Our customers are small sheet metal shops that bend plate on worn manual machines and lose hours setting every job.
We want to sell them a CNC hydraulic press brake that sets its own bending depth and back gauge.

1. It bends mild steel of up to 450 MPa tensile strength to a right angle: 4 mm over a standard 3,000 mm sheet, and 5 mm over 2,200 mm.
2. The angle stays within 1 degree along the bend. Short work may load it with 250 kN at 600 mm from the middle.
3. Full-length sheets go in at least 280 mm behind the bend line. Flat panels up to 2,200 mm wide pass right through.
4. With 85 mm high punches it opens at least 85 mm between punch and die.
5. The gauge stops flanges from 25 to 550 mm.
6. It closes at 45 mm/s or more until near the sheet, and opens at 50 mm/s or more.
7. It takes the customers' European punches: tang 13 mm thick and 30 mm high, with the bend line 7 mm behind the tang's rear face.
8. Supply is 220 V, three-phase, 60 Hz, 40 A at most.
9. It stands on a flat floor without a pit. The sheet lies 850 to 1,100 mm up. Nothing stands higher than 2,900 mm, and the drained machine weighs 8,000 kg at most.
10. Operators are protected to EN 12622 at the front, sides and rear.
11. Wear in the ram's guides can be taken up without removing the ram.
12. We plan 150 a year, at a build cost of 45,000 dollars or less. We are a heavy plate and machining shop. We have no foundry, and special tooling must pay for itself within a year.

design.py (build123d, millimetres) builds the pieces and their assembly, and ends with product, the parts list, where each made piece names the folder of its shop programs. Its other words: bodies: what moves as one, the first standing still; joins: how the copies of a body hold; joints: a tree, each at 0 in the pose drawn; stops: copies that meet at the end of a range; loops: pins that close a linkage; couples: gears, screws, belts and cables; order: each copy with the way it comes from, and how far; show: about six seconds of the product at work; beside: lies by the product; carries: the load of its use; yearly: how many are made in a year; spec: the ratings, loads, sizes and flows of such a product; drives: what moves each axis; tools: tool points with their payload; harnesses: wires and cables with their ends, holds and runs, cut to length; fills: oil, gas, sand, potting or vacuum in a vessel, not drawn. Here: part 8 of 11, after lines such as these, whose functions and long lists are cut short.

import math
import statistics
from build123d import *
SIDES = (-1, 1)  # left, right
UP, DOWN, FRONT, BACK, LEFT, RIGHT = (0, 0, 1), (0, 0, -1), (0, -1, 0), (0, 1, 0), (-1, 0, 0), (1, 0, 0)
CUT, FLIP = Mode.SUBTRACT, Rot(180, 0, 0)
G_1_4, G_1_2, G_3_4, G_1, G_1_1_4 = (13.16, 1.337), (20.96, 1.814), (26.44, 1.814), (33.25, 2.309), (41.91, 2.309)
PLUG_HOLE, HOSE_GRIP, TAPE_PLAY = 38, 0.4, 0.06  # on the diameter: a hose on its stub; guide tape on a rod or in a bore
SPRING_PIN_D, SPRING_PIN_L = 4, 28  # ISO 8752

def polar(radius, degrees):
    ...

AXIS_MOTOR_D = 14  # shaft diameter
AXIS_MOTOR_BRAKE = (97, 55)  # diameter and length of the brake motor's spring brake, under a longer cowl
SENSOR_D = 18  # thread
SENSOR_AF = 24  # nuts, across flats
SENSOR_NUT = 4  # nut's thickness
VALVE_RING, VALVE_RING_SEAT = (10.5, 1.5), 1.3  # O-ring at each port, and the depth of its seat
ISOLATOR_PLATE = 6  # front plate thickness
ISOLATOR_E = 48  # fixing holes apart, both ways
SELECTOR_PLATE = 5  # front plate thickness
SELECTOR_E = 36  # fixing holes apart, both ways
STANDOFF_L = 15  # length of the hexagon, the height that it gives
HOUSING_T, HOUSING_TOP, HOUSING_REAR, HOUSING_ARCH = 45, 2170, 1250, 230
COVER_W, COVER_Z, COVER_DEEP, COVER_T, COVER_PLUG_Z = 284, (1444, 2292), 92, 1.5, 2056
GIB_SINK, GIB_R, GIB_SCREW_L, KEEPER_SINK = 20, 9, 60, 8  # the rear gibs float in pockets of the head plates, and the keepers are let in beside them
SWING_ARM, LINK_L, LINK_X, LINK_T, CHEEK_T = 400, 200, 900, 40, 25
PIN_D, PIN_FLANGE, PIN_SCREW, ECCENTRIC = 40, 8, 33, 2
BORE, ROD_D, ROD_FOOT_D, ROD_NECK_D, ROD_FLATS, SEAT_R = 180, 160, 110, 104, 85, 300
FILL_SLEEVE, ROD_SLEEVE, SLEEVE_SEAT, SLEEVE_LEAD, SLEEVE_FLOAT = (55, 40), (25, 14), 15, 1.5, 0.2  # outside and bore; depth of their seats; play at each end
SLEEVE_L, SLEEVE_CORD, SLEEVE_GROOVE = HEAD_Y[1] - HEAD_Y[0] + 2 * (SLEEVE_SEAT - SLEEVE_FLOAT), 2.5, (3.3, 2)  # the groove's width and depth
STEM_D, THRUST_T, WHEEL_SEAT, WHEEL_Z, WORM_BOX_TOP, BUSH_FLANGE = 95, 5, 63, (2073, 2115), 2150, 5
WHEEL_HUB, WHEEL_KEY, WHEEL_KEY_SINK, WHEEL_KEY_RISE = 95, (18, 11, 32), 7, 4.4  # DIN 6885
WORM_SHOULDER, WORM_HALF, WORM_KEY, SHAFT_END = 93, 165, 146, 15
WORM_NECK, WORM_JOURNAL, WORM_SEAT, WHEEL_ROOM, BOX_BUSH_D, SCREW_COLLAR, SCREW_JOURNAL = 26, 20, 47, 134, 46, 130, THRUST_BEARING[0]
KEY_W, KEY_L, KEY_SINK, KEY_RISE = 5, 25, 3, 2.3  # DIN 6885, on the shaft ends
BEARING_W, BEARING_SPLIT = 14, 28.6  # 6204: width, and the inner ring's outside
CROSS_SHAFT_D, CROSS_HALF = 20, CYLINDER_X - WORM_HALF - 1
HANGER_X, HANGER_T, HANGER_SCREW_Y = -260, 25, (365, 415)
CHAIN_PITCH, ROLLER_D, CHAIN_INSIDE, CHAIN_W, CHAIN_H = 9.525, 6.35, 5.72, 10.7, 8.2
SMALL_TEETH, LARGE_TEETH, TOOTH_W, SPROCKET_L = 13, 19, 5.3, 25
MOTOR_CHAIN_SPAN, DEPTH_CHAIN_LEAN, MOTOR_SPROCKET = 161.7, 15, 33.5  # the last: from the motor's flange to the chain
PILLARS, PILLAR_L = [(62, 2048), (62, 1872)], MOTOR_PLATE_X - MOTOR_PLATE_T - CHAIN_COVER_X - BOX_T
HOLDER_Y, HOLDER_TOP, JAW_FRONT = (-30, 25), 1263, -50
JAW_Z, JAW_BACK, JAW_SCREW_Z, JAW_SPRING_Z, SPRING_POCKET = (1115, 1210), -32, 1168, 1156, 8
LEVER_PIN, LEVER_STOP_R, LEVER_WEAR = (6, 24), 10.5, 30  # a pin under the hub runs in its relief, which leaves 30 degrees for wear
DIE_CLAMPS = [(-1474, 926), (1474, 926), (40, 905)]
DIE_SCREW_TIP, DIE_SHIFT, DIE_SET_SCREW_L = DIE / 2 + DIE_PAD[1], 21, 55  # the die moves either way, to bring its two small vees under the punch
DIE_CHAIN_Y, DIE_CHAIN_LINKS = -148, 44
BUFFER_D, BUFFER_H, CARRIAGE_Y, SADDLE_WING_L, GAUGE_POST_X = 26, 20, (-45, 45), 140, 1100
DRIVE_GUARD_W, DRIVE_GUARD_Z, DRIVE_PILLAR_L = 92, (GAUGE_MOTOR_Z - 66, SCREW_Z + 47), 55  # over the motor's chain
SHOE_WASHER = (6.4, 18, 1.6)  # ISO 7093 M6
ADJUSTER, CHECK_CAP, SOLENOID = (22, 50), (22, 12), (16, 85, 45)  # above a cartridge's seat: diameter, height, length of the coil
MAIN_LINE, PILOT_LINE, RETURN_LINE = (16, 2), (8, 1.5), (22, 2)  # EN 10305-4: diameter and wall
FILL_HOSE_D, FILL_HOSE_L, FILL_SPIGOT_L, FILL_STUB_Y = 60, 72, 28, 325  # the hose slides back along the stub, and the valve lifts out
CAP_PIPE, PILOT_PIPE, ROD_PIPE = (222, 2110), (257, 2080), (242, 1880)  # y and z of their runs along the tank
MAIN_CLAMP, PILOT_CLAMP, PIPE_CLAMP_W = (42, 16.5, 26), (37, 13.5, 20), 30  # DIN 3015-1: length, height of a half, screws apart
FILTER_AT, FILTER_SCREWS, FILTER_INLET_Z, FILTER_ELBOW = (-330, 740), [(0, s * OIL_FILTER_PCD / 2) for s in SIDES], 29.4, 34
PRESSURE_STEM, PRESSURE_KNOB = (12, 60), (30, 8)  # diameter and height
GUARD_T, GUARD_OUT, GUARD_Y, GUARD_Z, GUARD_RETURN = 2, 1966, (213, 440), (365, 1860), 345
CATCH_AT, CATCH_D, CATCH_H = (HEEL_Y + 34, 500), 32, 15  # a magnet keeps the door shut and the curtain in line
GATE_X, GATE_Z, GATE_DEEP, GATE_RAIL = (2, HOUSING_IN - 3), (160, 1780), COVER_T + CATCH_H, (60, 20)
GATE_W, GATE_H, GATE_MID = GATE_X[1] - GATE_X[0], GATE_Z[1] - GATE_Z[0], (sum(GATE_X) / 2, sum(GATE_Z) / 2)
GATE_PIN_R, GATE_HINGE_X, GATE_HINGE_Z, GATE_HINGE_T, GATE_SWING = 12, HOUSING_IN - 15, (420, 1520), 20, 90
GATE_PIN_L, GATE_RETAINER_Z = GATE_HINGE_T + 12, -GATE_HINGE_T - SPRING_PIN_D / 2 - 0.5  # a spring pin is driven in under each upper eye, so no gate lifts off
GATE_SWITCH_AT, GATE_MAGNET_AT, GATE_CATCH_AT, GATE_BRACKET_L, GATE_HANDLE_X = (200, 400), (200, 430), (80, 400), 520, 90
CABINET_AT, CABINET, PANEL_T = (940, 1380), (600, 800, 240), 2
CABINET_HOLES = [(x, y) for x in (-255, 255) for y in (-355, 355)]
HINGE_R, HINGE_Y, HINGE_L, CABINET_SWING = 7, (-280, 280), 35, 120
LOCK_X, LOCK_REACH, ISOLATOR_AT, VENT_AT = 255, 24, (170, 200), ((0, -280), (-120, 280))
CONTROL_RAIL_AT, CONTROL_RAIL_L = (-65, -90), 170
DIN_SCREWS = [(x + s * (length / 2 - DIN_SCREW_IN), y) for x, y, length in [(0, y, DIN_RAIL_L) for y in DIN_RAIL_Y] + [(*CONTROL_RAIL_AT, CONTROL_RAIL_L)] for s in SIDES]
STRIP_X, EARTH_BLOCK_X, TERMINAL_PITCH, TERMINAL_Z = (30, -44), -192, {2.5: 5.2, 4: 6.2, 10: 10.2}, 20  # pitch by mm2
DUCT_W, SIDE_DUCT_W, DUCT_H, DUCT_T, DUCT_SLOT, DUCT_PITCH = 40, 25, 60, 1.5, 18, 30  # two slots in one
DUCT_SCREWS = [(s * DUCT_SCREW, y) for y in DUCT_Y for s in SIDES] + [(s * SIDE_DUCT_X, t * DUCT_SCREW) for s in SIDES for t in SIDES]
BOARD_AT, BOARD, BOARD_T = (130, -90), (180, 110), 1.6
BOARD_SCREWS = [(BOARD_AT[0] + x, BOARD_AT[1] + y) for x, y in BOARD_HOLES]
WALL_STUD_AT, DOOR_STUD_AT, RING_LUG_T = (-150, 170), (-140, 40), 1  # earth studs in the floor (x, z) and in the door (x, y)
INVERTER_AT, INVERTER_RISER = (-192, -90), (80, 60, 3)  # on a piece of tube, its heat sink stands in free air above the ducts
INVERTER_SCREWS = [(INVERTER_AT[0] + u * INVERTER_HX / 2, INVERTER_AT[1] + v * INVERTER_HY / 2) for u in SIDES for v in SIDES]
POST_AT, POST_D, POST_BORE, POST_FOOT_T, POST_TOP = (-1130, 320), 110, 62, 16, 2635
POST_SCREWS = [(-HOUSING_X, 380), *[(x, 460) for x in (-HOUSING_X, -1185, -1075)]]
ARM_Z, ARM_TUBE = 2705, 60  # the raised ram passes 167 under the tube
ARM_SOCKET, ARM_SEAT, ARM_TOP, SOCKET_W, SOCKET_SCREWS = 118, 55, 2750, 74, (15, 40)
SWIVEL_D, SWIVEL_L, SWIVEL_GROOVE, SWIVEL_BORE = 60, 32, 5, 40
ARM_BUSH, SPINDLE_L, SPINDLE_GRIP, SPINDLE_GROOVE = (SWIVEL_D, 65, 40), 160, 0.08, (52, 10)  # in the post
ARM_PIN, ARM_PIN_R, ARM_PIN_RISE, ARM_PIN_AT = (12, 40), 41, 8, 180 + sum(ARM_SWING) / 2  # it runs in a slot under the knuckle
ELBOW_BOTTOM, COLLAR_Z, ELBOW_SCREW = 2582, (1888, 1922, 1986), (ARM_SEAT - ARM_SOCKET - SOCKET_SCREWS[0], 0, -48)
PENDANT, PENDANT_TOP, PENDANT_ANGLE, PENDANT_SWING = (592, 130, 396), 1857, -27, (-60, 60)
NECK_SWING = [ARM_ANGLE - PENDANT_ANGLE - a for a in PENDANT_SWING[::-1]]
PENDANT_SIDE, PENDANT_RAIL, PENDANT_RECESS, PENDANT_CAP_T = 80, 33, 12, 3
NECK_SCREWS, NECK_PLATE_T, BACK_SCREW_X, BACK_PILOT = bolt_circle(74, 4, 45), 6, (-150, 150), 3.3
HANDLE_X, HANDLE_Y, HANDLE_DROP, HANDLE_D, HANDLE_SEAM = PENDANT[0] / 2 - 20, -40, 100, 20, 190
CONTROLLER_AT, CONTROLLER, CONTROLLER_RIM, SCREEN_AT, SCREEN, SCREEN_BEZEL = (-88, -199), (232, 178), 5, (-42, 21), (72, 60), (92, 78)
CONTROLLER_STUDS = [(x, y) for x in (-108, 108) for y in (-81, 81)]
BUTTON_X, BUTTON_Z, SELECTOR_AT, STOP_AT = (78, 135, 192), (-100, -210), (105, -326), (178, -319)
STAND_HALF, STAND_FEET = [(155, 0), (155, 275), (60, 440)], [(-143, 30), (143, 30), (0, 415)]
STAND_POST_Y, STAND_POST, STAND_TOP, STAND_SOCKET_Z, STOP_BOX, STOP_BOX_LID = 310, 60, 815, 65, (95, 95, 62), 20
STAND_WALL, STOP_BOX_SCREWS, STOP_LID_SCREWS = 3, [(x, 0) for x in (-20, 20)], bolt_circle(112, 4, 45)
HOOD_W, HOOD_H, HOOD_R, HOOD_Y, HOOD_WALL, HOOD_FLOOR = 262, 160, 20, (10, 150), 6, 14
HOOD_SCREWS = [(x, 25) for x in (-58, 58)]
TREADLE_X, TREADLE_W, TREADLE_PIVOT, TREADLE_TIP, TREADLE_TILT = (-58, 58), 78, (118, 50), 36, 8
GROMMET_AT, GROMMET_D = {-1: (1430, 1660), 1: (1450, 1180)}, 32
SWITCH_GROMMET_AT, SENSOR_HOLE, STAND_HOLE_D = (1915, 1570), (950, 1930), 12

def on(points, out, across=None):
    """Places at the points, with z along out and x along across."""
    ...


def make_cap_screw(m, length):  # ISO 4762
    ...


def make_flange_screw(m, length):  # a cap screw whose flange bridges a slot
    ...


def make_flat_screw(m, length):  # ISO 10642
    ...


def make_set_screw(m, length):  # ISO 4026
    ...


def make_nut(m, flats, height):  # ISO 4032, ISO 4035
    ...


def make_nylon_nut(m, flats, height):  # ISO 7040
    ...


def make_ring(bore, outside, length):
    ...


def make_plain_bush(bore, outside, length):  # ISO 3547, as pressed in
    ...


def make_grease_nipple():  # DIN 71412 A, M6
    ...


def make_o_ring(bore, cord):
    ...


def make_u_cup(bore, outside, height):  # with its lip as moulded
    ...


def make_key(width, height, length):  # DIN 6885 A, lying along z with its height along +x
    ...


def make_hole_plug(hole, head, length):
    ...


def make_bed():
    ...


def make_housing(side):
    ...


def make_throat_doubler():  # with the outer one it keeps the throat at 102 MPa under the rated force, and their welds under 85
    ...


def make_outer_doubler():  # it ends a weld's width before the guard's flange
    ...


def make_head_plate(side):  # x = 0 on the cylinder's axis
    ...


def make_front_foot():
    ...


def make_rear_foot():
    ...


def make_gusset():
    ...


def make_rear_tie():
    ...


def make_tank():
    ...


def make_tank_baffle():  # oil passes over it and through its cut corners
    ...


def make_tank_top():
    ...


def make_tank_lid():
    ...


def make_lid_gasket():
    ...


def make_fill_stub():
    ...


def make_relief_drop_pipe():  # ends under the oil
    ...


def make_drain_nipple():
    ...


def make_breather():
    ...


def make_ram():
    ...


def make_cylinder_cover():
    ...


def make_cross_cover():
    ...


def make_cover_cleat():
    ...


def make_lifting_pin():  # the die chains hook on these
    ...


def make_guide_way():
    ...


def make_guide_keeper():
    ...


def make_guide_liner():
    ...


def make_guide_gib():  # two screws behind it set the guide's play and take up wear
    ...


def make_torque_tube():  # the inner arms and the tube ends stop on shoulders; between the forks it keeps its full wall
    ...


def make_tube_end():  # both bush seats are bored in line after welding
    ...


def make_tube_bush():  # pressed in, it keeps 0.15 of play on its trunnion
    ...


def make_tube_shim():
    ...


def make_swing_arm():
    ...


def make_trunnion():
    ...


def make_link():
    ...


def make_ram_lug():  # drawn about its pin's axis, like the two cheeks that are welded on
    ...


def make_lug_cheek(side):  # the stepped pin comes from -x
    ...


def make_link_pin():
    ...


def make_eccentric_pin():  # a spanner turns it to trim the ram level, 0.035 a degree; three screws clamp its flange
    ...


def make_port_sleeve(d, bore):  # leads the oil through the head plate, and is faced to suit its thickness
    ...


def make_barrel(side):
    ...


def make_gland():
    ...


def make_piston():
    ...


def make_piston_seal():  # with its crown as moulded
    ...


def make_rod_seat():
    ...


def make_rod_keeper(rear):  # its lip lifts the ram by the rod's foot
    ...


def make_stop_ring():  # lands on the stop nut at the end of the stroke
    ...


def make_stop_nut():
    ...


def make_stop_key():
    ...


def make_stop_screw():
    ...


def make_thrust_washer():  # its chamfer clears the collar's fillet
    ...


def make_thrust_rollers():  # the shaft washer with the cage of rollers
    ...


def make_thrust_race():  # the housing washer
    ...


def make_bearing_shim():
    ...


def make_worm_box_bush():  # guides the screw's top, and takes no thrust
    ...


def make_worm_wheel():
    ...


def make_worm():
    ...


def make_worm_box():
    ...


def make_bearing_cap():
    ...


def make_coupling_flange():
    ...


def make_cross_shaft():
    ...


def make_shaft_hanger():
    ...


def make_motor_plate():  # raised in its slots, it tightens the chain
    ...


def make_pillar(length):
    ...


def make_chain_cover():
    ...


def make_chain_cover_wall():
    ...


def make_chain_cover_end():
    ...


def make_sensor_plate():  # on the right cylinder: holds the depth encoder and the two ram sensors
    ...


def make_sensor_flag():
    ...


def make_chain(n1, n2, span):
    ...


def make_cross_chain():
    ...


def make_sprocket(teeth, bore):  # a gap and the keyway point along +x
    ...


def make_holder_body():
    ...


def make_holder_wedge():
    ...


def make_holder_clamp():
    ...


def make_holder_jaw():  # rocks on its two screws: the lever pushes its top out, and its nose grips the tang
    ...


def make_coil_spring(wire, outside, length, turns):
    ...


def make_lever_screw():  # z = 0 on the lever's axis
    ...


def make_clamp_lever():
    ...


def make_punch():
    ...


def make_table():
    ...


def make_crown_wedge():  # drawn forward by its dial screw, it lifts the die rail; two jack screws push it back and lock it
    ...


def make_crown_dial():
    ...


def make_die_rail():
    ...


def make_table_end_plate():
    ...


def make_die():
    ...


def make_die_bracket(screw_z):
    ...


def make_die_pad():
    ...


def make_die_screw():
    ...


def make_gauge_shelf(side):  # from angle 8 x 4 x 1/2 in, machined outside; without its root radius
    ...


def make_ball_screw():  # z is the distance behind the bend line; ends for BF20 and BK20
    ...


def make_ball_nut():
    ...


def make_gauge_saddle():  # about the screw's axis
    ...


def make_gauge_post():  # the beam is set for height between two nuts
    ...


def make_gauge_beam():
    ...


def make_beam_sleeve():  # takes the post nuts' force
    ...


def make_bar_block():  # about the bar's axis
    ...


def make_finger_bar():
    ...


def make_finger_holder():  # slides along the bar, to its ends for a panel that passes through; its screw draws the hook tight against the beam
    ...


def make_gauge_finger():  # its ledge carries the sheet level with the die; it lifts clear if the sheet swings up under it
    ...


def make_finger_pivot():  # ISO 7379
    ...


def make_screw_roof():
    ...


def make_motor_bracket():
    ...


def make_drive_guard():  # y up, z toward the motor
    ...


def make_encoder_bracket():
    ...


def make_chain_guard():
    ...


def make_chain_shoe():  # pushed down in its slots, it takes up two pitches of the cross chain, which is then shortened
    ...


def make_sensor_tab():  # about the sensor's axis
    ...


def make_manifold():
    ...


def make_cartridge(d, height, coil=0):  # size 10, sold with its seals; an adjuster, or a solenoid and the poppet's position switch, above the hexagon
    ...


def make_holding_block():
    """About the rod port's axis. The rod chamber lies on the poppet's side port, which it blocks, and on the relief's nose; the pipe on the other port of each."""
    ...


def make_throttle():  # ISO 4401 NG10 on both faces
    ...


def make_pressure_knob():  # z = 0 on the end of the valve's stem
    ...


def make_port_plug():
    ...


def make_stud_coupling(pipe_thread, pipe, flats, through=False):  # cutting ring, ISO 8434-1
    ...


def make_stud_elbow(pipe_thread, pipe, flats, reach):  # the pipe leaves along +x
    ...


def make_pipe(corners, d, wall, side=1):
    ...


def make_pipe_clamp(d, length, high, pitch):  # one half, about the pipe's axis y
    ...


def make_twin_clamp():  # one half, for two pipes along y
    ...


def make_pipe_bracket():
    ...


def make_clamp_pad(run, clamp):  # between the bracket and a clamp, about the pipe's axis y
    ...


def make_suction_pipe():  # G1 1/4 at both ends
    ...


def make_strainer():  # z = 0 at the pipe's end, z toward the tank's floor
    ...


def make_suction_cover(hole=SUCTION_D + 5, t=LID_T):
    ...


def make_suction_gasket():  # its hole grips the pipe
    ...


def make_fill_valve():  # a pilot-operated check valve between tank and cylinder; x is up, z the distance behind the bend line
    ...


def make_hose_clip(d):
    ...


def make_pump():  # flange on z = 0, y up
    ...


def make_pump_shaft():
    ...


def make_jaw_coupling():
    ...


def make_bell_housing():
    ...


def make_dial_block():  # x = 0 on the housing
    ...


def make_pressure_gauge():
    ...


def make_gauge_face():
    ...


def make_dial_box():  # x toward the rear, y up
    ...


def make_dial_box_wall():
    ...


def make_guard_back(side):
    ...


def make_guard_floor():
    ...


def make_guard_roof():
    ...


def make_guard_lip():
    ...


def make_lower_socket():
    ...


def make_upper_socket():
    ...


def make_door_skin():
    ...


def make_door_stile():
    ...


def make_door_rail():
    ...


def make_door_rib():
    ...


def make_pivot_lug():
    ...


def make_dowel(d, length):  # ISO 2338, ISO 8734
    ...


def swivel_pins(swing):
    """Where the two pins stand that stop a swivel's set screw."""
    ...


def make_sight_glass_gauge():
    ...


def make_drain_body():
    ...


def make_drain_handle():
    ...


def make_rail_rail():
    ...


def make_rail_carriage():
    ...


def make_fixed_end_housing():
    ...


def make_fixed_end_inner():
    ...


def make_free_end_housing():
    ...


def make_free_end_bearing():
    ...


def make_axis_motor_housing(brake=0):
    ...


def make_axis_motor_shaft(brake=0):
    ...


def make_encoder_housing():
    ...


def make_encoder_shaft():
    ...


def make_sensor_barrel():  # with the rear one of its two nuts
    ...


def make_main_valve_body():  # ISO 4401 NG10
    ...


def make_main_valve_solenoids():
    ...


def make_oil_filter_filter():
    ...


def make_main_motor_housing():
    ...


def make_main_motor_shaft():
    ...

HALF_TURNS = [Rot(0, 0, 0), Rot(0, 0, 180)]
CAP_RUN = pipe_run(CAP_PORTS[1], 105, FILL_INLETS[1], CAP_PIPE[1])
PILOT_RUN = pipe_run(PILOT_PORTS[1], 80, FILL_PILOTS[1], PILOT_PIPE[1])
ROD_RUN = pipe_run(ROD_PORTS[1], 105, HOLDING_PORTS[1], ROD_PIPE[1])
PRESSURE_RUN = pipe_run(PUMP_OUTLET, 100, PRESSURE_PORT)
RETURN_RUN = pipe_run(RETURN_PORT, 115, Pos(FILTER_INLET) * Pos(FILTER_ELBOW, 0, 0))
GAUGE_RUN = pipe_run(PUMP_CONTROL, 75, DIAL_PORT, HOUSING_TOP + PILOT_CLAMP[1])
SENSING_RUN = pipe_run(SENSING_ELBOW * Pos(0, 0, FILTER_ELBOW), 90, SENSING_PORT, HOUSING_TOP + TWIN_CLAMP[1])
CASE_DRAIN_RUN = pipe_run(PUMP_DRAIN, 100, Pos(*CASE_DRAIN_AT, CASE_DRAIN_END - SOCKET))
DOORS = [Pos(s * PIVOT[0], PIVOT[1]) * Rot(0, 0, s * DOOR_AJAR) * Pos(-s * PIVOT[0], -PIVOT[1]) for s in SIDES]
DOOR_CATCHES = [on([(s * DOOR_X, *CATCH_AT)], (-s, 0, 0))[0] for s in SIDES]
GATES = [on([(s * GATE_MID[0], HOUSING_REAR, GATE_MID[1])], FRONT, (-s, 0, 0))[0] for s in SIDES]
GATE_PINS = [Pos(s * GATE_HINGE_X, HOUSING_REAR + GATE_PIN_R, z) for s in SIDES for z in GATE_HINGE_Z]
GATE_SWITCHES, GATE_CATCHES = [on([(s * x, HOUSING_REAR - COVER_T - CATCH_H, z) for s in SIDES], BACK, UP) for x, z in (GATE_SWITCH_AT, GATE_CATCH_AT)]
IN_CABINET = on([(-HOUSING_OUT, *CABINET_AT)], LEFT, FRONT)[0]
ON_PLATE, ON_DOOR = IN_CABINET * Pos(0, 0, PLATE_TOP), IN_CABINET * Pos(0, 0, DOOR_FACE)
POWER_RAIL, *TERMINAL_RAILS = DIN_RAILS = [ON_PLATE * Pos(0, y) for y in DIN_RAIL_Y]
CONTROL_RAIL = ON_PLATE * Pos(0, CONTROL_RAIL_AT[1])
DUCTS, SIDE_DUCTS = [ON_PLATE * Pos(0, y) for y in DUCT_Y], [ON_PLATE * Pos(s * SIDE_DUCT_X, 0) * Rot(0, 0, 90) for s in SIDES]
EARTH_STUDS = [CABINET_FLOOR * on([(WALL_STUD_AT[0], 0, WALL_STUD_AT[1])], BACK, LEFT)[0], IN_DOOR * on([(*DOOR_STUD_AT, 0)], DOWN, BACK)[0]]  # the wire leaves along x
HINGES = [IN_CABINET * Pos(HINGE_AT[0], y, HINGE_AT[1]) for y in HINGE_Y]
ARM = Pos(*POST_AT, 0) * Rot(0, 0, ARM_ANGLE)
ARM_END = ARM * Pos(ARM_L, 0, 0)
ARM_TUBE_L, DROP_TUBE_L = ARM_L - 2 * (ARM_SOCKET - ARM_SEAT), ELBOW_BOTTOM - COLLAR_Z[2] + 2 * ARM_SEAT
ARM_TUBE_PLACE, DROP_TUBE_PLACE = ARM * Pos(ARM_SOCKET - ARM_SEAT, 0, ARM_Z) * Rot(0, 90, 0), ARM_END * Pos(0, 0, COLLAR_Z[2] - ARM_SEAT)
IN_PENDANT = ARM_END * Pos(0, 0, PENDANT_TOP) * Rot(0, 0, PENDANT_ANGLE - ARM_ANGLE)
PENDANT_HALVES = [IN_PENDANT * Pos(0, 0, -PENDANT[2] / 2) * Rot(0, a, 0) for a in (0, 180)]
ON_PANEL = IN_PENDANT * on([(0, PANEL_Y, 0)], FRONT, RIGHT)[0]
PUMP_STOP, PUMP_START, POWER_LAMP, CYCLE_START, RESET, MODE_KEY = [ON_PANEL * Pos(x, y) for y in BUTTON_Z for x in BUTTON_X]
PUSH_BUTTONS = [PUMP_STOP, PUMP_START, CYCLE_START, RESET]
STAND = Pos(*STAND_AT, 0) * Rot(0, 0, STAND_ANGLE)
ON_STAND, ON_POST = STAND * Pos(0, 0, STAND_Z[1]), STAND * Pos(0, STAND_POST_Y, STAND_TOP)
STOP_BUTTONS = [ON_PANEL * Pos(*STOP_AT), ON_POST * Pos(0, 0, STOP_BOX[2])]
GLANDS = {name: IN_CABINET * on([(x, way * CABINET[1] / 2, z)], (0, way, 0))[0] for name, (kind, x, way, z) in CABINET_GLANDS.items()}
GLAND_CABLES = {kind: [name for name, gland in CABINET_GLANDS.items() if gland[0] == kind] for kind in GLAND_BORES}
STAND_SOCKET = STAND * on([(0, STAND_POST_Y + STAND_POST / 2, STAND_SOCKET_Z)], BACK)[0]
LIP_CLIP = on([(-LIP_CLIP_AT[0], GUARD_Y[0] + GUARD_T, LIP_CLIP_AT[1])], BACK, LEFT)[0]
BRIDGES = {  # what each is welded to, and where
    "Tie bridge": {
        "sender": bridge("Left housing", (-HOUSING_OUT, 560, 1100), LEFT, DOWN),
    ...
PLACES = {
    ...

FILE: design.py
    "Door striker": [door * Pos(0, 0, CATCH_AT[1]) * Rot(0, 90 - 90 * s, 0) for door, s in zip(DOORS, SIDES)],
    "Door catch": DOOR_CATCHES + GATE_CATCHES,
    "Door catch screw": [p * Pos(0, 0, -GUARD_T) * FLIP for p in DOOR_CATCHES + GATE_CATCHES],
    "Rear guard": GATES,
    "Gate rail": [g * on([(5 - GATE_W / 2, 0, COVER_T + GATE_RAIL[1] / 2)], RIGHT, BACK)[0] for g in GATES],
    "Gate handle": [Pos(s * GATE_HANDLE_X, 0, 0) for s in SIDES],
    "Gate pin": GATE_PINS,
    "Gate retainer": [p * on([(-s * SPRING_PIN_L / 2, 0, GATE_RETAINER_Z)], (s, 0, 0))[0] for s, p in zip(SIDES, GATE_PINS[1::2])],
    "Gate hinge": [p * Pos(0, 0, -GATE_HINGE_T / 2) * Rot(0, 180 * (p.position.X < 0), 0) for p in GATE_PINS],
    "Gate bracket": [Pos()],
    "Cabinet": [IN_CABINET],
    "Plate spacer": [IN_CABINET * Pos(x, y, PANEL_T) for x, y in CABINET_HOLES],
    "Mounting plate": [ON_PLATE],
    "Cabinet bolt": [ON_PLATE * Pos(x, y) for x, y in CABINET_HOLES],
    "Hinge block": [HINGES[0], HINGES[1] * Pos(0, HINGE_L + 0.5, 0)],  # the wired door is captive between them
    "Hinge pin": [h * on([(0, s * 20, 0)], (0, -s, 0))[0] for h, s in zip(HINGES, SIDES)],
    "Hinge barrel": [h * on([(0, 0, 0)], (0, -s, 0))[0] for h, s in zip(HINGES, SIDES)],
    "Cabinet door": [ON_DOOR],
    "Cabinet seal": [IN_CABINET * Pos(0, 0, CABINET[2])],
    "Cabinet lock": [ON_DOOR * Pos(LOCK_X, 0)],
    "Cabinet lock cam": [ON_DOOR * Pos(LOCK_X, 0) * Rot(0, 0, 90)],
    "Cabinet lock nut": [ON_DOOR * Pos(LOCK_X, 0, -PANEL_T - 5)],
    "Lock keeper": [ON_DOOR * Pos(CABINET[0] / 2 - PANEL_T, 0, -LOCK_REACH)],
    "Cabinet fan": [ON_DOOR * Pos(*at) for at in VENT_AT],
    "Isolator plate": [ON_DOOR * Pos(*ISOLATOR_AT)],
    "Isolator": [ON_DOOR * Pos(*ISOLATOR_AT)],
    "Isolator knob": [ON_DOOR * Pos(*ISOLATOR_AT)],
    "Cam switch screw": [ON_DOOR * Pos(*ISOLATOR_AT) * Pos(u * ISOLATOR_E / 2, v * ISOLATOR_E / 2, ISOLATOR_PLATE - 2.5) for u in SIDES for v in SIDES]
        + [ON_PANEL * Pos(*SELECTOR_AT) * Pos(u * SELECTOR_E / 2, v * SELECTOR_E / 2, SELECTOR_PLATE - 2.5) for u in SIDES for v in SIDES],
    "DIN rail": DIN_RAILS,
    "Short DIN rail": [ON_PLATE * Pos(*CONTROL_RAIL_AT)],
    "DIN rail screw": [ON_PLATE * Pos(x, y, 1) for x, y in DIN_SCREWS]
        + [ON_PLATE * Pos(x, y, DUCT_T) for x, y in DUCT_SCREWS],
    "Pump breaker": [POWER_RAIL * Pos(-180, 0)],
    "Control breaker": [POWER_RAIL * Pos(-30, 0)],
    "Pump contactor": [POWER_RAIL * Pos(-90, 0)],
    "Axis contactor": [POWER_RAIL * Pos(x, 0) for x in (30, 90)],
    "Power supply": [CONTROL_RAIL * Pos(-80, 0)],
    "Safety relay": [CONTROL_RAIL * Pos(x, 0) for x in (-25, 2)] + [POWER_RAIL * Pos(x, 0) for x in (150, 180)],
    "Terminal strip": [rail * Pos(x, 0) for rail, x in zip(TERMINAL_RAILS, STRIP_X)],
    "Earth block": [TERMINAL_RAILS[0] * Pos(EARTH_BLOCK_X, 0)],
    "Duct": DUCTS,
    "Side duct": SIDE_DUCTS,
    "Duct lid": DUCTS,
    "Side duct lid": SIDE_DUCTS,
    "Board standoff": [ON_PLATE * Pos(x, y) for x, y in BOARD_SCREWS],
    "Relay board": [ON_PLATE * Pos(*BOARD_AT, STANDOFF_L)],
    "Board screw": [ON_PLATE * Pos(x, y, STANDOFF_L + BOARD_T) for x, y in BOARD_SCREWS],
    "Earth stud": [p * Pos(0, 0, -PANEL_T) for p in EARTH_STUDS],
    "Earth nut": [p * Pos(0, 0, RING_LUG_T) for p in EARTH_STUDS],
    "Inverter sink": [ON_PLATE * Pos(*INVERTER_AT, INVERTER_RISER[1])],
    "Inverter": [ON_PLATE * Pos(*INVERTER_AT, INVERTER_RISER[1])],
    "Inverter riser": [ON_PLATE * Pos(*INVERTER_AT, INVERTER_RISER[1] / 2)],
    "Inverter screw": [ON_PLATE * Pos(x, y, INVERTER_RISER[1] + 3) for x, y in INVERTER_SCREWS],
    "Post foot": [Pos(0, 0, HOUSING_TOP)],
    "Post bolt": [Pos(x, y, HOUSING_TOP + POST_FOOT_T) for x, y in POST_SCREWS],
    "Arm post": [ARM * Pos(0, 0, POST_TOP)],
    "Arm bush": [ARM * Pos(0, 0, POST_TOP - z) for z in (SPINDLE_L, ARM_BUSH[2] + 1)],
    "Arm stop pin": [ARM * Pos(*polar(ARM_PIN_R, ARM_PIN_AT), POST_TOP + ARM_PIN_RISE - ARM_PIN[1])],
    "Arm spindle": [ARM * Pos(0, 0, POST_TOP)],
    "Arm knuckle": [ARM * Pos(0, 0, ARM_Z)],
    "Arm tube": [ARM_TUBE_PLACE],
    "Arm elbow": [ARM_END * Pos(0, 0, ARM_Z)],
    "Elbow screw": [ARM_END * Pos(0, 0, ARM_Z) * Pos(*ELBOW_SCREW) * FLIP],
    "Drop tube": [DROP_TUBE_PLACE],
    "Swivel collar": [ARM_END * Pos(0, 0, COLLAR_Z[0])],
    "Arm screw": [tube * p for tube, length in ((ARM_TUBE_PLACE, ARM_TUBE_L), (DROP_TUBE_PLACE, DROP_TUBE_L)) for p in on([(0, SOCKET_W / 2, z)
        for s in SOCKET_SCREWS for z in (s, length - s)], BACK)],
    "Swivel screw": [p * t * on([(0, tip + 16, z)], BACK)[0] for p, turns, tip, z in (
        (ARM, HALF_TURNS, (SWIVEL_D + SPINDLE_GRIP) / 2, POST_TOP + SWIVEL_L / 2), (ARM_END, HALF_TURNS, SWIVEL_D / 2 - SWIVEL_GROOVE + 0.5, COLLAR_Z[0] + SWIVEL_L / 2),
        (ARM, HALF_TURNS[:1], SPINDLE_GROOVE[0] / 2 + 0.5, POST_TOP - SPINDLE_L / 2)) for t in turns],
    "Swivel pin": [IN_PENDANT * Pos(x, y, COLLAR_Z[0] - PENDANT_TOP + SWIVEL_L - SPRING_PIN_L) for x, y in swivel_pins(NECK_SWING)],
    "Pendant neck": [IN_PENDANT],
    "Neck plate": [IN_PENDANT * Pos(0, 0, -PANEL_T)],
    "Neck screw": [IN_PENDANT * Pos(x, y, -PANEL_T - NECK_PLATE_T) * FLIP for x, y in NECK_SCREWS],
    "Pendant side": [h * Pos(PENDANT[0] / 2, 0, 0) for h in PENDANT_HALVES],
    "Pendant rail": [h * Pos(0, 0, PENDANT[2] / 2) for h in PENDANT_HALVES],
    "Pendant end": [h * Pos(PENDANT[0] / 2, 0, s * (PENDANT[2] / 2 - 2)) for h in PENDANT_HALVES for s in SIDES],
    "Pendant cap": [IN_PENDANT * Pos(-s * (PENDANT[0] - PENDANT_SIDE) / 2, 0, 0) for s in SIDES],
    "Pendant panel": [ON_PANEL],
    "Pendant back": [PENDANT_HALVES[0] * on([(0, PENDANT[1] / 2, 0)], BACK, RIGHT)[0]],
    "Pendant back screw": [h * p for h in PENDANT_HALVES for p in on([(x, PENDANT[1] / 2 + PANEL_T, (PENDANT[2] - PENDANT_RAIL) / 2) for x in BACK_SCREW_X], BACK)],
    "Pendant handle": [IN_PENDANT * on([(0, HANDLE_Y, -PENDANT[2] - HANDLE_DROP)], RIGHT)[0]],
    "Handle bend": [IN_PENDANT * Pos(0, HANDLE_Y, -PENDANT[2]) * turn for turn in HALF_TURNS],
    "Handle screw": [IN_PENDANT * Pos(s * HANDLE_X, HANDLE_Y, 4 - PENDANT[2]) for s in SIDES],
    "Controller": [ON_PANEL * Pos(*CONTROLLER_AT)],
    "Controller screen": [ON_PANEL * Pos(*CONTROLLER_AT)],
    "Controller nut": [ON_PANEL * Pos(*CONTROLLER_AT) * Pos(x, y, -PANEL_T) * FLIP for x, y in CONTROLLER_STUDS],
    "Push button": PUSH_BUTTONS,
    "Red button": [PUMP_STOP],
    "Green button": [PUMP_START, CYCLE_START],
    "Amber button": [RESET],
    "Push button nut": PUSH_BUTTONS,
    "Push button contacts": PUSH_BUTTONS,
    "Power lamp": [POWER_LAMP],
    "Power lamp lens": [POWER_LAMP],
    "Power lamp nut": [POWER_LAMP],
    "Power lamp terminals": [POWER_LAMP],
    "Key switch": [MODE_KEY],
    "Key switch nut": [MODE_KEY],
    "Key switch lock": [MODE_KEY],
    "Key switch contacts": [MODE_KEY],
    "Selector plate": [ON_PANEL * Pos(*SELECTOR_AT)],
    "Selector": [ON_PANEL * Pos(*SELECTOR_AT)],
    "Selector knob": [ON_PANEL * Pos(*SELECTOR_AT)],
    "Emergency stop": STOP_BUTTONS,
    "Emergency stop head": STOP_BUTTONS,
    "Emergency stop nut": STOP_BUTTONS,
    "Emergency stop contacts": STOP_BUTTONS,
    "Emergency stop disc": STOP_BUTTONS,
    "Stand base": [STAND],
    "Stand foot": [STAND * Pos(x, y) for x, y in STAND_FEET],
    "Stand post": [STAND * Pos(0, STAND_POST_Y)],
    "Stand cap": [ON_POST],
    "Stop box": [ON_POST],
    "Stop box screw": [ON_POST * Pos(x, y, 3) for x, y in STOP_BOX_SCREWS],
    "Stop box lid": STOP_BUTTONS[1:],
    "Stop lid screw": [STOP_BUTTONS[1] * Pos(x, y, -5) for x, y in STOP_LID_SCREWS],
    "Foot switch": [ON_STAND],
    "Treadle": [ON_STAND * Pos(x, *TREADLE_PIVOT) for x in TREADLE_X],
    "Foot switch screw": [ON_STAND * Pos(x, y, HOOD_FLOOR) for x, y in HOOD_SCREWS],
    **{piece: [place for base, place in bridges.values()] for piece, bridges in BRIDGES.items()},
    "Lip clip": [LIP_CLIP],
    "Lip clip screw": [LIP_CLIP * Pos(0, 0, -GUARD_T) * FLIP],
    "Lip clip nut": [LIP_CLIP * Pos(0, 0, 2)],
    "Grommet": on([(s * x, GUARD_Y[1] - GUARD_T, z) for s in SIDES for x, z in (GROMMET_AT[s], SWITCH_GROMMET_AT)], FRONT),
    **{kind: [GLANDS[name] for name in names] for kind, names in GLAND_CABLES.items()},
    "Cable gland nut": [g * Pos(0, 0, -PANEL_T) * FLIP for g in GLANDS.values()],
    "Stand grommet": [STAND * on([(0, STAND_POST_Y - STAND_POST / 2, STAND_SOCKET_Z)], FRONT)[0]],
    "Stand socket": [STAND_SOCKET],
}

COMMON_SCREWS = {  # one line of the parts list for each screw or pin that serves in several places
    "M4x8 button screw": ("DIN rail screw", "Stop box screw"),
    "M5x12 button screw": ("Cover screw", "Door catch screw", "Arm screw"),  # the arm's in thread locker
    "M6x8 set screw": ("Keeper plug", "Coupling set screw"),  # the plugs in thread sealant
    "M8x16 set screw": ("Ring lock screw", "Swivel screw"),  # the swivels' in thread locker: two bear on the spindle, three stand clear of a groove's floor
    "M6x12 cap screw": ("Flag screw", "Chain guard screw", "Encoder bracket screw", "Lip clip screw"),
    "M6x20 cap screw": ("Axis motor screw", "Neck screw"),
    "M6x25 cap screw": ("Wedge screw", "Rail screw", "Ball nut screw", "Elbow screw"),
    "M6x40 cap screw": ("Pipe clamp screw", "Twin clamp screw", "Shoe screw"),
    "M8x16 cap screw": ("Chain cover screw", "Pipe bracket screw", "Guard screw", "Curtain screw"),
    "M8x20 cap screw": ("Lid screw", "End plate screw"),
    "M10x30 cap screw": ("Jaw screw", "Finger holder screw"),  # the jaws' set where the levers shut, in thread locker
    "M10x50 cap screw": ("Hanger screw", "Die bracket screw"),
    "M12x30 cap screw": ("Table bolt", "Shelf bolt", "Pump motor bolt", "Post bolt", "Handle screw"),
    "M12x35 cap screw": ("Trunnion screw", "Gauge stop screw", "Pump bolt", "Fill valve bolt"),
    "M16x50 cap screw": ("Lug bolt", "Gland screw"),
    "M16x90 cap screw": ("Way bolt", "Keeper bolt"),
    "M16x120 cap screw": ("Rod keeper bolt", "Worm box screw"),  # class 12.9; those of a worm box carry 61 kN at most, and are tightened to 110
    "4x28 spring pin": ("Swivel pin", "Gate retainer"),
}
PLACES |= {screw: [place for use in uses for place in PLACES[use]] for screw, uses in COMMON_SCREWS.items()}
LISTED_AS = {copy: f"{screw}-{n}" for screw, uses in COMMON_SCREWS.items() for n, copy in enumerate([f"{use}-{k + 1}" for use in uses for k in range(len(PLACES[use]))], 1)}


def copies(name, piece):
    return [place * piece for place in PLACES[name]]


if __name__ == "__main__":
    assembly = Compound(children=[
        # Frame and tank
        *copies("Bed", make_bed()),  # Bed
        *copies("Left housing", make_housing(-1)),  # Left housing
        *copies("Right housing", make_housing(1)),  # Right housing
        *copies("Throat doubler", make_throat_doubler()),  # Throat doubler
        *copies("Outer doubler", make_outer_doubler()),  # Outer doubler
        *copies("Left head plate", make_head_plate(-1)),  # Left head plate
        *copies("Right head plate", make_head_plate(1)),  # Right head plate
        *copies("Front foot", make_front_foot()),  # Front foot
        *copies("Rear foot", make_rear_foot()),  # Rear foot
        *copies("Gusset", make_gusset()),  # Gusset
        *copies("Rear tie", make_rear_tie()),  # Rear tie
        *copies("Tank", make_tank()),  # Tank
        *copies("Tank baffle", make_tank_baffle()),  # Tank baffle
        *copies("Tank top", make_tank_top()),  # Tank top
        *copies("Fill stub", make_fill_stub()),  # Fill stub
        *copies("Relief drop pipe", make_relief_drop_pipe()),  # Relief drop pipe
        *copies("Drain nipple", make_drain_nipple()),  # Drain nipple
        *copies("Levelling screw", make_cap_screw(24, 80)),  # Levelling screw
        *copies("Bed plug", make_hole_plug(PLUG_HOLE, 42, 12)),  # Bed plug

        *copies("Lid gasket", make_lid_gasket()),  # Lid gasket
        *copies("Tank lid", make_tank_lid()),  # Tank lid
        *copies("Breather", make_breather()),  # Breather
        *copies("Sight glass", make_sight_glass_gauge()),  # Sight glass
        *copies("Drain valve", make_drain_body()),  # Drain valve
        *copies("Drain valve handle", make_drain_handle()),  # Drain valve handle
        # Ram and covers
        *copies("Ram", make_ram()),  # Ram
        *copies("Cylinder cover", make_cylinder_cover()),  # Cylinder cover
        *copies("Cover plug", make_hole_plug(PLUG_HOLE, 42, 6)),  # Cover plug
        *copies("Cross cover", make_cross_cover()),  # Cross cover
        *copies("Cover cleat", make_cover_cleat()),  # Cover cleat
        *copies("Lifting pin", make_lifting_pin()),  # Lifting pin
        # Ram guides
        *copies("Guide way", make_guide_way()),  # Guide way
        *copies("Guide keeper", make_guide_keeper()),  # Guide keeper
        *copies("Guide liner", make_guide_liner()),  # Guide liner
        *copies("Liner screw", make_flat_screw(6, 16)),  # Liner screw
        *copies("Guide gib", make_guide_gib()),  # Guide gib
        *copies("Gib screw", make_set_screw(12, GIB_SCREW_L)),  # Gib screw
        *copies("Gib nut", make_nut(12, 18, 6)),  # Gib nut
        *copies("Grease nipple", make_grease_nipple()),  # Grease nipple
        # Torque tube and links
        *copies("Torque tube", make_torque_tube()),  # Torque tube
        *copies("Tube end", make_tube_end()),  # Tube end
        *copies("Tube bush", make_tube_bush()),  # Tube bush
        *copies("Tube shim", make_tube_shim()),  # Tube shim
        *copies("Swing arm", make_swing_arm()),  # Swing arm
        *copies("Trunnion", make_trunnion()),  # Trunnion
        *copies("Link", make_link()),  # Link
        *copies("Link bush", make_plain_bush(PIN_D, PIN_D + 4, LINK_T)),  # Link bush
        *copies("Ram lug", make_ram_lug()),  # Ram lug
        *copies("Lug head cheek", make_lug_cheek(-1)),  # Lug head cheek
        *copies("Lug tip cheek", make_lug_cheek(1)),  # Lug tip cheek
        *copies("Link pin", make_link_pin()),  # Link pin
        *copies("Eccentric pin", make_eccentric_pin()),  # Eccentric pin
        *copies("Pin screw", make_flange_screw(8, 25)),  # Pin screw
        # Cylinders
        *copies("Left barrel", make_barrel(-1)),  # Left barrel
        *copies("Right barrel", make_barrel(1)),  # Right barrel
        *copies("Cylinder bolt", make_cap_screw(24, 100)),  # Cylinder bolt
        *copies("Gland", make_gland()),  # Gland
        *copies("Rod wiper", make_u_cup(ROD_D, ROD_D + 12, 7)),  # Rod wiper
        *copies("Rod seal", make_u_cup(ROD_D, ROD_D + 15, 10)),  # Rod seal
        *copies("Rod guide ring", make_ring(ROD_D + TAPE_PLAY, ROD_D + 5, 25)),  # Rod guide ring
        *copies("Gland O-ring", make_o_ring(171, 5)),  # Gland O-ring
        *copies("Stem seal", make_u_cup(STEM_D, STEM_D + 15, 10)),  # Stem seal
        *copies("Piston", make_piston()),  # Piston
        *copies("Piston seal", make_piston_seal()),  # Piston seal
        *copies("Piston guide ring", make_ring(BORE - 5, BORE - TAPE_PLAY, 25)),  # Piston guide ring
        *copies("Rod seat", make_rod_seat()),  # Rod seat
        *copies("Front rod keeper", make_rod_keeper(rear=False)),  # Front rod keeper
        *copies("Rear rod keeper", make_rod_keeper(rear=True)),  # Rear rod keeper
        # Depth stops and their drive
        *copies("Stop ring", make_stop_ring()),  # Stop ring
        *copies("Stop key", make_stop_key()),  # Stop key
        *copies("Stop nut", make_stop_nut()),  # Stop nut
        *copies("Stop screw", make_stop_screw()),  # Stop screw
        *copies("Thrust washer", make_thrust_washer()),  # Thrust washer
        *copies("Wheel key", make_key(*WHEEL_KEY)),  # Wheel key
        *copies("Worm wheel", make_worm_wheel()),  # Worm wheel
        *copies("Thrust bearing", make_thrust_rollers()),  # Thrust bearing
        *copies("Thrust bearing race", make_thrust_race()),  # Thrust bearing race
        *copies("Bearing shim", make_bearing_shim()),  # Bearing shim
        *copies("Worm box", make_worm_box()),  # Worm box
        *copies("Worm box bush", make_worm_box_bush()),  # Worm box bush
        *copies("Worm", make_worm()),  # Worm
        *copies("Worm bearing inner", make_ring(WORM_JOURNAL, BEARING_SPLIT, BEARING_W)),  # Worm bearing inner
        *copies("Worm bearing outer", make_ring(BEARING_SPLIT + 0.6, WORM_SEAT, BEARING_W)),  # Worm bearing outer
        *copies("Bearing cap", make_bearing_cap()),  # Bearing cap
        *copies("Bearing cap screw", make_cap_screw(4, 16)),  # Bearing cap screw
        *copies("Cross shaft", make_cross_shaft()),  # Cross shaft
        *copies("Shaft key", make_key(KEY_W, KEY_W, KEY_L)),  # Shaft key
        *copies("Coupling flange", make_coupling_flange()),  # Coupling flange
        *copies("Coupling screw", make_cap_screw(5, 16)),  # Coupling screw
        *copies("Shaft hanger", make_shaft_hanger()),  # Shaft hanger
        *copies("Hanger bush", make_plain_bush(CROSS_SHAFT_D, CROSS_SHAFT_D + 3, HANGER_T)),  # Hanger bush
        *copies("Motor plate", make_motor_plate()),  # Motor plate
        *copies("Motor plate screw", make_flange_screw(10, 25)),  # Motor plate screw
        *copies("Chain cover", make_chain_cover()),  # Chain cover
        *copies("Chain cover wall", make_chain_cover_wall()),  # Chain cover wall
        *copies("Chain cover end", make_chain_cover_end()),  # Chain cover end
        *copies("Cover pillar", make_pillar(PILLAR_L)),  # Cover pillar
        *copies("Sensor plate", make_sensor_plate()),  # Sensor plate
        *copies("Sensor plate screw", make_cap_screw(10, 16)),  # Sensor plate screw
        *copies("Sensor flag", make_sensor_flag()),  # Sensor flag
        # Punch holders and punches
        *copies("Holder body", make_holder_body()),  # Holder body
        *copies("Holder wedge", make_holder_wedge()),  # Holder wedge
        *copies("Holder clamp", make_holder_clamp()),  # Holder clamp
        *copies("Clamp screw", make_cap_screw(10, 40)),  # Clamp screw
        *copies("Holder jaw", make_holder_jaw()),  # Holder jaw
        *copies("Jaw spring", make_coil_spring(1.2, 10, 2 * SPRING_POCKET + HOLDER_Y[0] - JAW_BACK, 5)),  # Jaw spring
        *copies("Lever screw", make_lever_screw()),  # Lever screw
        *copies("Lever stop pin", make_dowel(*LEVER_PIN)),  # Lever stop pin
        *copies("Clamp lever", make_clamp_lever()),  # Clamp lever
        *copies("Punch", make_punch()),  # Punch
        # Table, crowning and die
        *copies("Table", make_table()),  # Table
        *copies("Crown wedge", make_crown_wedge()),  # Crown wedge
        *copies("Crown dial", make_crown_dial()),  # Crown dial
        *copies("Crown screw", make_cap_screw(12, 60)),  # Crown screw
        *copies("Jack screw", make_set_screw(10, 25)),  # Jack screw
        *copies("Die rail", make_die_rail()),  # Die rail
        *copies("Table end plate", make_table_end_plate()),  # Table end plate
        *copies("Die", make_die()),  # Die
        *copies("End die bracket", make_die_bracket(DIE_CLAMPS[0][1])),  # End die bracket
        *copies("Middle die bracket", make_die_bracket(DIE_CLAMPS[2][1])),  # Middle die bracket
        *copies("Die pad", make_die_pad()),  # Die pad
        *copies("Die screw", make_die_screw()),  # Die screw
        *copies("Die set screw", make_set_screw(16, DIE_SET_SCREW_L)),  # Die set screw
        *copies("Die chain", make_chain(8, 8, DIE_CHAIN_LINKS * CHAIN_PITCH)),  # Die chain
        # Back gauge
        *copies("Left shelf", make_gauge_shelf(-1)),  # Left shelf
        *copies("Right shelf", make_gauge_shelf(1)),  # Right shelf
        *copies("Gauge rail", make_rail_rail()),  # Gauge rail
        *copies("Gauge carriage", make_rail_carriage()),  # Gauge carriage
        *copies("Gauge buffer", make_ring(12.2, BUFFER_D, BUFFER_H)),  # Gauge buffer
        *copies("Ball screw", make_ball_screw()),  # Ball screw
        *copies("Ball nut", make_ball_nut()),  # Ball nut
        *copies("Fixed support", make_fixed_end_housing()),  # Fixed support
        *copies("Fixed support bearing", make_fixed_end_inner()),  # Fixed support bearing
        *copies("Bearing lock nut", make_nut(20, 30, 11)),  # Bearing lock nut
        *copies("Free support", make_free_end_housing()),  # Free support
        *copies("Free support bearing", make_free_end_bearing()),  # Free support bearing
        *copies("Support screw", make_cap_screw(8, 60)),  # Support screw
        *copies("Gauge saddle", make_gauge_saddle()),  # Gauge saddle
        *copies("Carriage screw", make_cap_screw(6, 30)),  # Carriage screw
        *copies("Gauge post", make_gauge_post()),  # Gauge post
        *copies("Post nut", make_nut(30, 46, 15)),  # Post nut
        *copies("Gauge beam", make_gauge_beam()),  # Gauge beam
        *copies("Beam sleeve", make_beam_sleeve()),  # Beam sleeve
        *copies("Bar block", make_bar_block()),  # Bar block
        *copies("Bar set screw", make_set_screw(10, 12)),  # Bar set screw
        *copies("Finger bar", make_finger_bar()),  # Finger bar
        *copies("Finger holder", make_finger_holder()),  # Finger holder
        *copies("Gauge finger", make_gauge_finger()),  # Gauge finger
        *copies("Finger pivot", make_finger_pivot()),  # Finger pivot
        *copies("Screw roof", make_screw_roof()),  # Screw roof
        *copies("Motor bracket", make_motor_bracket()),  # Motor bracket
        *copies("Axis motor", make_axis_motor_housing()),  # Axis motor
        *copies("Axis motor shaft", make_axis_motor_shaft()),  # Axis motor shaft
        *copies("Brake motor", make_axis_motor_housing(AXIS_MOTOR_BRAKE[1])),  # Brake motor
        *copies("Brake motor shaft", make_axis_motor_shaft(AXIS_MOTOR_BRAKE[1])),  # Brake motor shaft
        *copies("Large sprocket", make_sprocket(LARGE_TEETH, SHAFT_END)),  # Large sprocket
        *copies("Small sprocket", make_sprocket(SMALL_TEETH, AXIS_MOTOR_D)),  # Small sprocket
        *copies("Sprocket set screw", make_set_screw(5, 6)),  # Sprocket set screw
        *copies("Motor chain", make_chain(LARGE_TEETH, SMALL_TEETH, MOTOR_CHAIN_SPAN)),  # Motor chain
        *copies("Cross chain", make_cross_chain()),  # Cross chain
        *copies("Drive guard pillar", make_pillar(DRIVE_PILLAR_L)),  # Drive guard pillar
        *copies("Drive guard", make_drive_guard()),  # Drive guard
        *copies("Chain guard", make_chain_guard()),  # Chain guard
        *copies("Chain shoe", make_chain_shoe()),  # Chain shoe
        *copies("Shoe washer", make_ring(*SHOE_WASHER)),  # Shoe washer
        *copies("Shoe nut", make_nylon_nut(6, 10, 5.2)),  # Shoe nut
        *copies("Encoder bracket", make_encoder_bracket()),  # Encoder bracket
        *copies("Encoder", make_encoder_housing()),  # Encoder
        *copies("Encoder shaft", make_encoder_shaft()),  # Encoder shaft
        *copies("Encoder screw", make_cap_screw(2.5, 6)),  # Encoder screw
        *copies("Encoder set screw", make_set_screw(3, 5)),  # Encoder set screw
        *copies("Sensor tab", make_sensor_tab()),  # Sensor tab
        *copies("Sensor tab screw", make_cap_screw(5, 12)),  # Sensor tab screw
        *copies("Limit sensor", make_sensor_barrel()),  # Limit sensor
        *copies("Mute sensor", make_sensor_barrel()),  # Mute sensor
        *copies("Sensor nut", make_nut(SENSOR_D, SENSOR_AF, SENSOR_NUT)),  # Sensor nut
        # Hydraulics
        *copies("Manifold", make_manifold()),  # Manifold
        *copies("Manifold bolt", make_cap_screw(10, 140)),  # Manifold bolt
        *copies("Drain O-ring", make_o_ring(16, 2.5)),  # Drain O-ring
        *copies("Manifold plug", make_port_plug()),  # Manifold plug
        *copies("Valve O-ring", make_o_ring(*VALVE_RING)),  # Valve O-ring
        *copies("Approach throttle", make_throttle()),  # Approach throttle
        *copies("Main valve", make_main_valve_body()),  # Main valve
        *copies("Main valve solenoids", make_main_valve_solenoids()),  # Main valve solenoids
        *copies("Main valve screw", make_cap_screw(6, 110)),  # Main valve screw
        *copies("Counterbalance valve", make_cartridge(*ADJUSTER)),  # Counterbalance valve
        *copies("Descent valve", make_cartridge(*SOLENOID)),  # Descent valve
        *copies("Holding block", make_holding_block()),  # Holding block
        *copies("Holding block bolt", make_cap_screw(10, 130)),  # Holding block bolt
        *copies("Holding valve", make_cartridge(*SOLENOID)),  # Holding valve
        *copies("Rod relief valve", make_cartridge(*ADJUSTER)),  # Rod relief valve
        *copies("Check valve", make_cartridge(*CHECK_CAP)),  # Check valve
        *copies("Relief valve", make_cartridge(*ADJUSTER)),  # Relief valve
        *copies("Fill valve", make_fill_valve()),  # Fill valve
        *copies("Rod sleeve", make_port_sleeve(*ROD_SLEEVE)),  # Rod sleeve
        *copies("Rod sleeve O-ring", make_o_ring(ROD_SLEEVE[0] - 2 * SLEEVE_GROOVE[1], SLEEVE_CORD)),  # Rod sleeve O-ring
        *copies("Fill sleeve", make_port_sleeve(*FILL_SLEEVE)),  # Fill sleeve
        *copies("Fill sleeve O-ring", make_o_ring(FILL_SLEEVE[0] - 2 * SLEEVE_GROOVE[1], SLEEVE_CORD)),  # Fill sleeve O-ring
        *copies("Fill hose", make_ring(FILL_HOSE_D - HOSE_GRIP, FILL_HOSE_D + 10, FILL_HOSE_L)),  # Fill hose
        *copies("Hose clip", make_hose_clip(FILL_HOSE_D + 10 - HOSE_GRIP)),  # Hose clip
        *copies("Pipe coupling", make_stud_coupling(G_1_2, MAIN_LINE[0], 27)),  # Pipe coupling
        *copies("Pilot coupling", make_stud_coupling(G_1_4, PILOT_LINE[0], 19)),  # Pilot coupling
        *copies("Return coupling", make_stud_coupling(G_3_4, RETURN_LINE[0], 32)),  # Return coupling
        *copies("Tank coupling", make_stud_coupling(G_1_2, MAIN_LINE[0], 27, through=True)),  # Tank coupling
        *copies("Return elbow", make_stud_elbow(G_3_4, RETURN_LINE[0], 32, FILTER_ELBOW)),  # Return elbow
        *copies("Sensing elbow", make_stud_elbow(G_1_4, PILOT_LINE[0], 19, FILTER_ELBOW)),  # Sensing elbow
        *copies("Left cap pipe", make_pipe(CAP_RUN, *MAIN_LINE, -1)),  # Left cap pipe
        *copies("Right cap pipe", make_pipe(CAP_RUN, *MAIN_LINE, 1)),  # Right cap pipe
        *copies("Left pilot pipe", make_pipe(PILOT_RUN, *PILOT_LINE, -1)),  # Left pilot pipe
        *copies("Right pilot pipe", make_pipe(PILOT_RUN, *PILOT_LINE, 1)),  # Right pilot pipe
        *copies("Left rod pipe", make_pipe(ROD_RUN, *MAIN_LINE, -1)),  # Left rod pipe
        *copies("Right rod pipe", make_pipe(ROD_RUN, *MAIN_LINE, 1)),  # Right rod pipe
        *copies("Pressure pipe", make_pipe(PRESSURE_RUN, *MAIN_LINE)),  # Pressure pipe
        *copies("Return pipe", make_pipe(RETURN_RUN, *RETURN_LINE)),  # Return pipe
        *copies("Gauge pipe", make_pipe(GAUGE_RUN, *PILOT_LINE)),  # Gauge pipe
        *copies("Sensing pipe", make_pipe(SENSING_RUN, *PILOT_LINE)),  # Sensing pipe
        *copies("Case drain pipe", make_pipe(CASE_DRAIN_RUN, *MAIN_LINE)),  # Case drain pipe
        *copies("Pipe bracket", make_pipe_bracket()),  # Pipe bracket
        *copies("Pilot clamp pad", make_clamp_pad(PILOT_PIPE, PILOT_CLAMP)),  # Pilot clamp pad
        *copies("Rod clamp pad", make_clamp_pad(ROD_PIPE, MAIN_CLAMP)),  # Rod clamp pad
        *copies("Large pipe clamp", make_pipe_clamp(MAIN_LINE[0], *MAIN_CLAMP)),  # Large pipe clamp
        *copies("Small pipe clamp", make_pipe_clamp(PILOT_LINE[0], *PILOT_CLAMP)),  # Small pipe clamp
        *copies("Twin pipe clamp", make_twin_clamp()),  # Twin pipe clamp
        *copies("Return filter", make_oil_filter_filter()),  # Return filter
        *copies("Bell housing", make_bell_housing()),  # Bell housing
        *copies("Pump", make_pump()),  # Pump
        *copies("Pump shaft", make_pump_shaft()),  # Pump shaft
        *copies("Jaw coupling", make_jaw_coupling()),  # Jaw coupling
        *copies("Pump motor", make_main_motor_housing()),  # Pump motor
        *copies("Pump motor shaft", make_main_motor_shaft()),  # Pump motor shaft
        *copies("Suction pipe", make_suction_pipe()),  # Suction pipe
        *copies("Suction strainer", make_strainer()),  # Suction strainer
        *copies("Suction gasket", make_suction_gasket()),  # Suction gasket
        *copies("Suction cover", make_suction_cover()),  # Suction cover
        # Gauge box
        *copies("Gauge block", make_dial_block()),  # Gauge block
        *copies("Gauge block bolt", make_cap_screw(8, 100)),  # Gauge block bolt
        *copies("Pressure gauge", make_pressure_gauge()),  # Pressure gauge
        *copies("Pressure gauge face", make_gauge_face()),  # Pressure gauge face
        *copies("Pressure valve", make_cartridge(*PRESSURE_STEM)),  # Pressure valve
        *copies("Pressure knob", make_pressure_knob()),  # Pressure knob
        *copies("Gauge box wall", make_dial_box_wall()),  # Gauge box wall
        *copies("Gauge box", make_dial_box()),  # Gauge box
        # Guards and doors
        *copies("Left guard", make_guard_back(-1)),  # Left guard
        *copies("Right guard", make_guard_back(1)),  # Right guard
        *copies("Guard floor", make_guard_floor()),  # Guard floor
        *copies("Guard roof", make_guard_roof()),  # Guard roof
        *copies("Guard lip", make_guard_lip()),  # Guard lip
        *copies("Lower socket", make_lower_socket()),  # Lower socket
        *copies("Upper socket", make_upper_socket()),  # Upper socket
        *copies("Door skin", make_door_skin()),  # Door skin
        *copies("Door stile", make_door_stile()),  # Door stile
        *copies("Door rail", make_door_rail()),  # Door rail
        *copies("Door rib", make_door_rib()),  # Door rib
        *copies("Pivot lug", make_pivot_lug()),  # Pivot lug
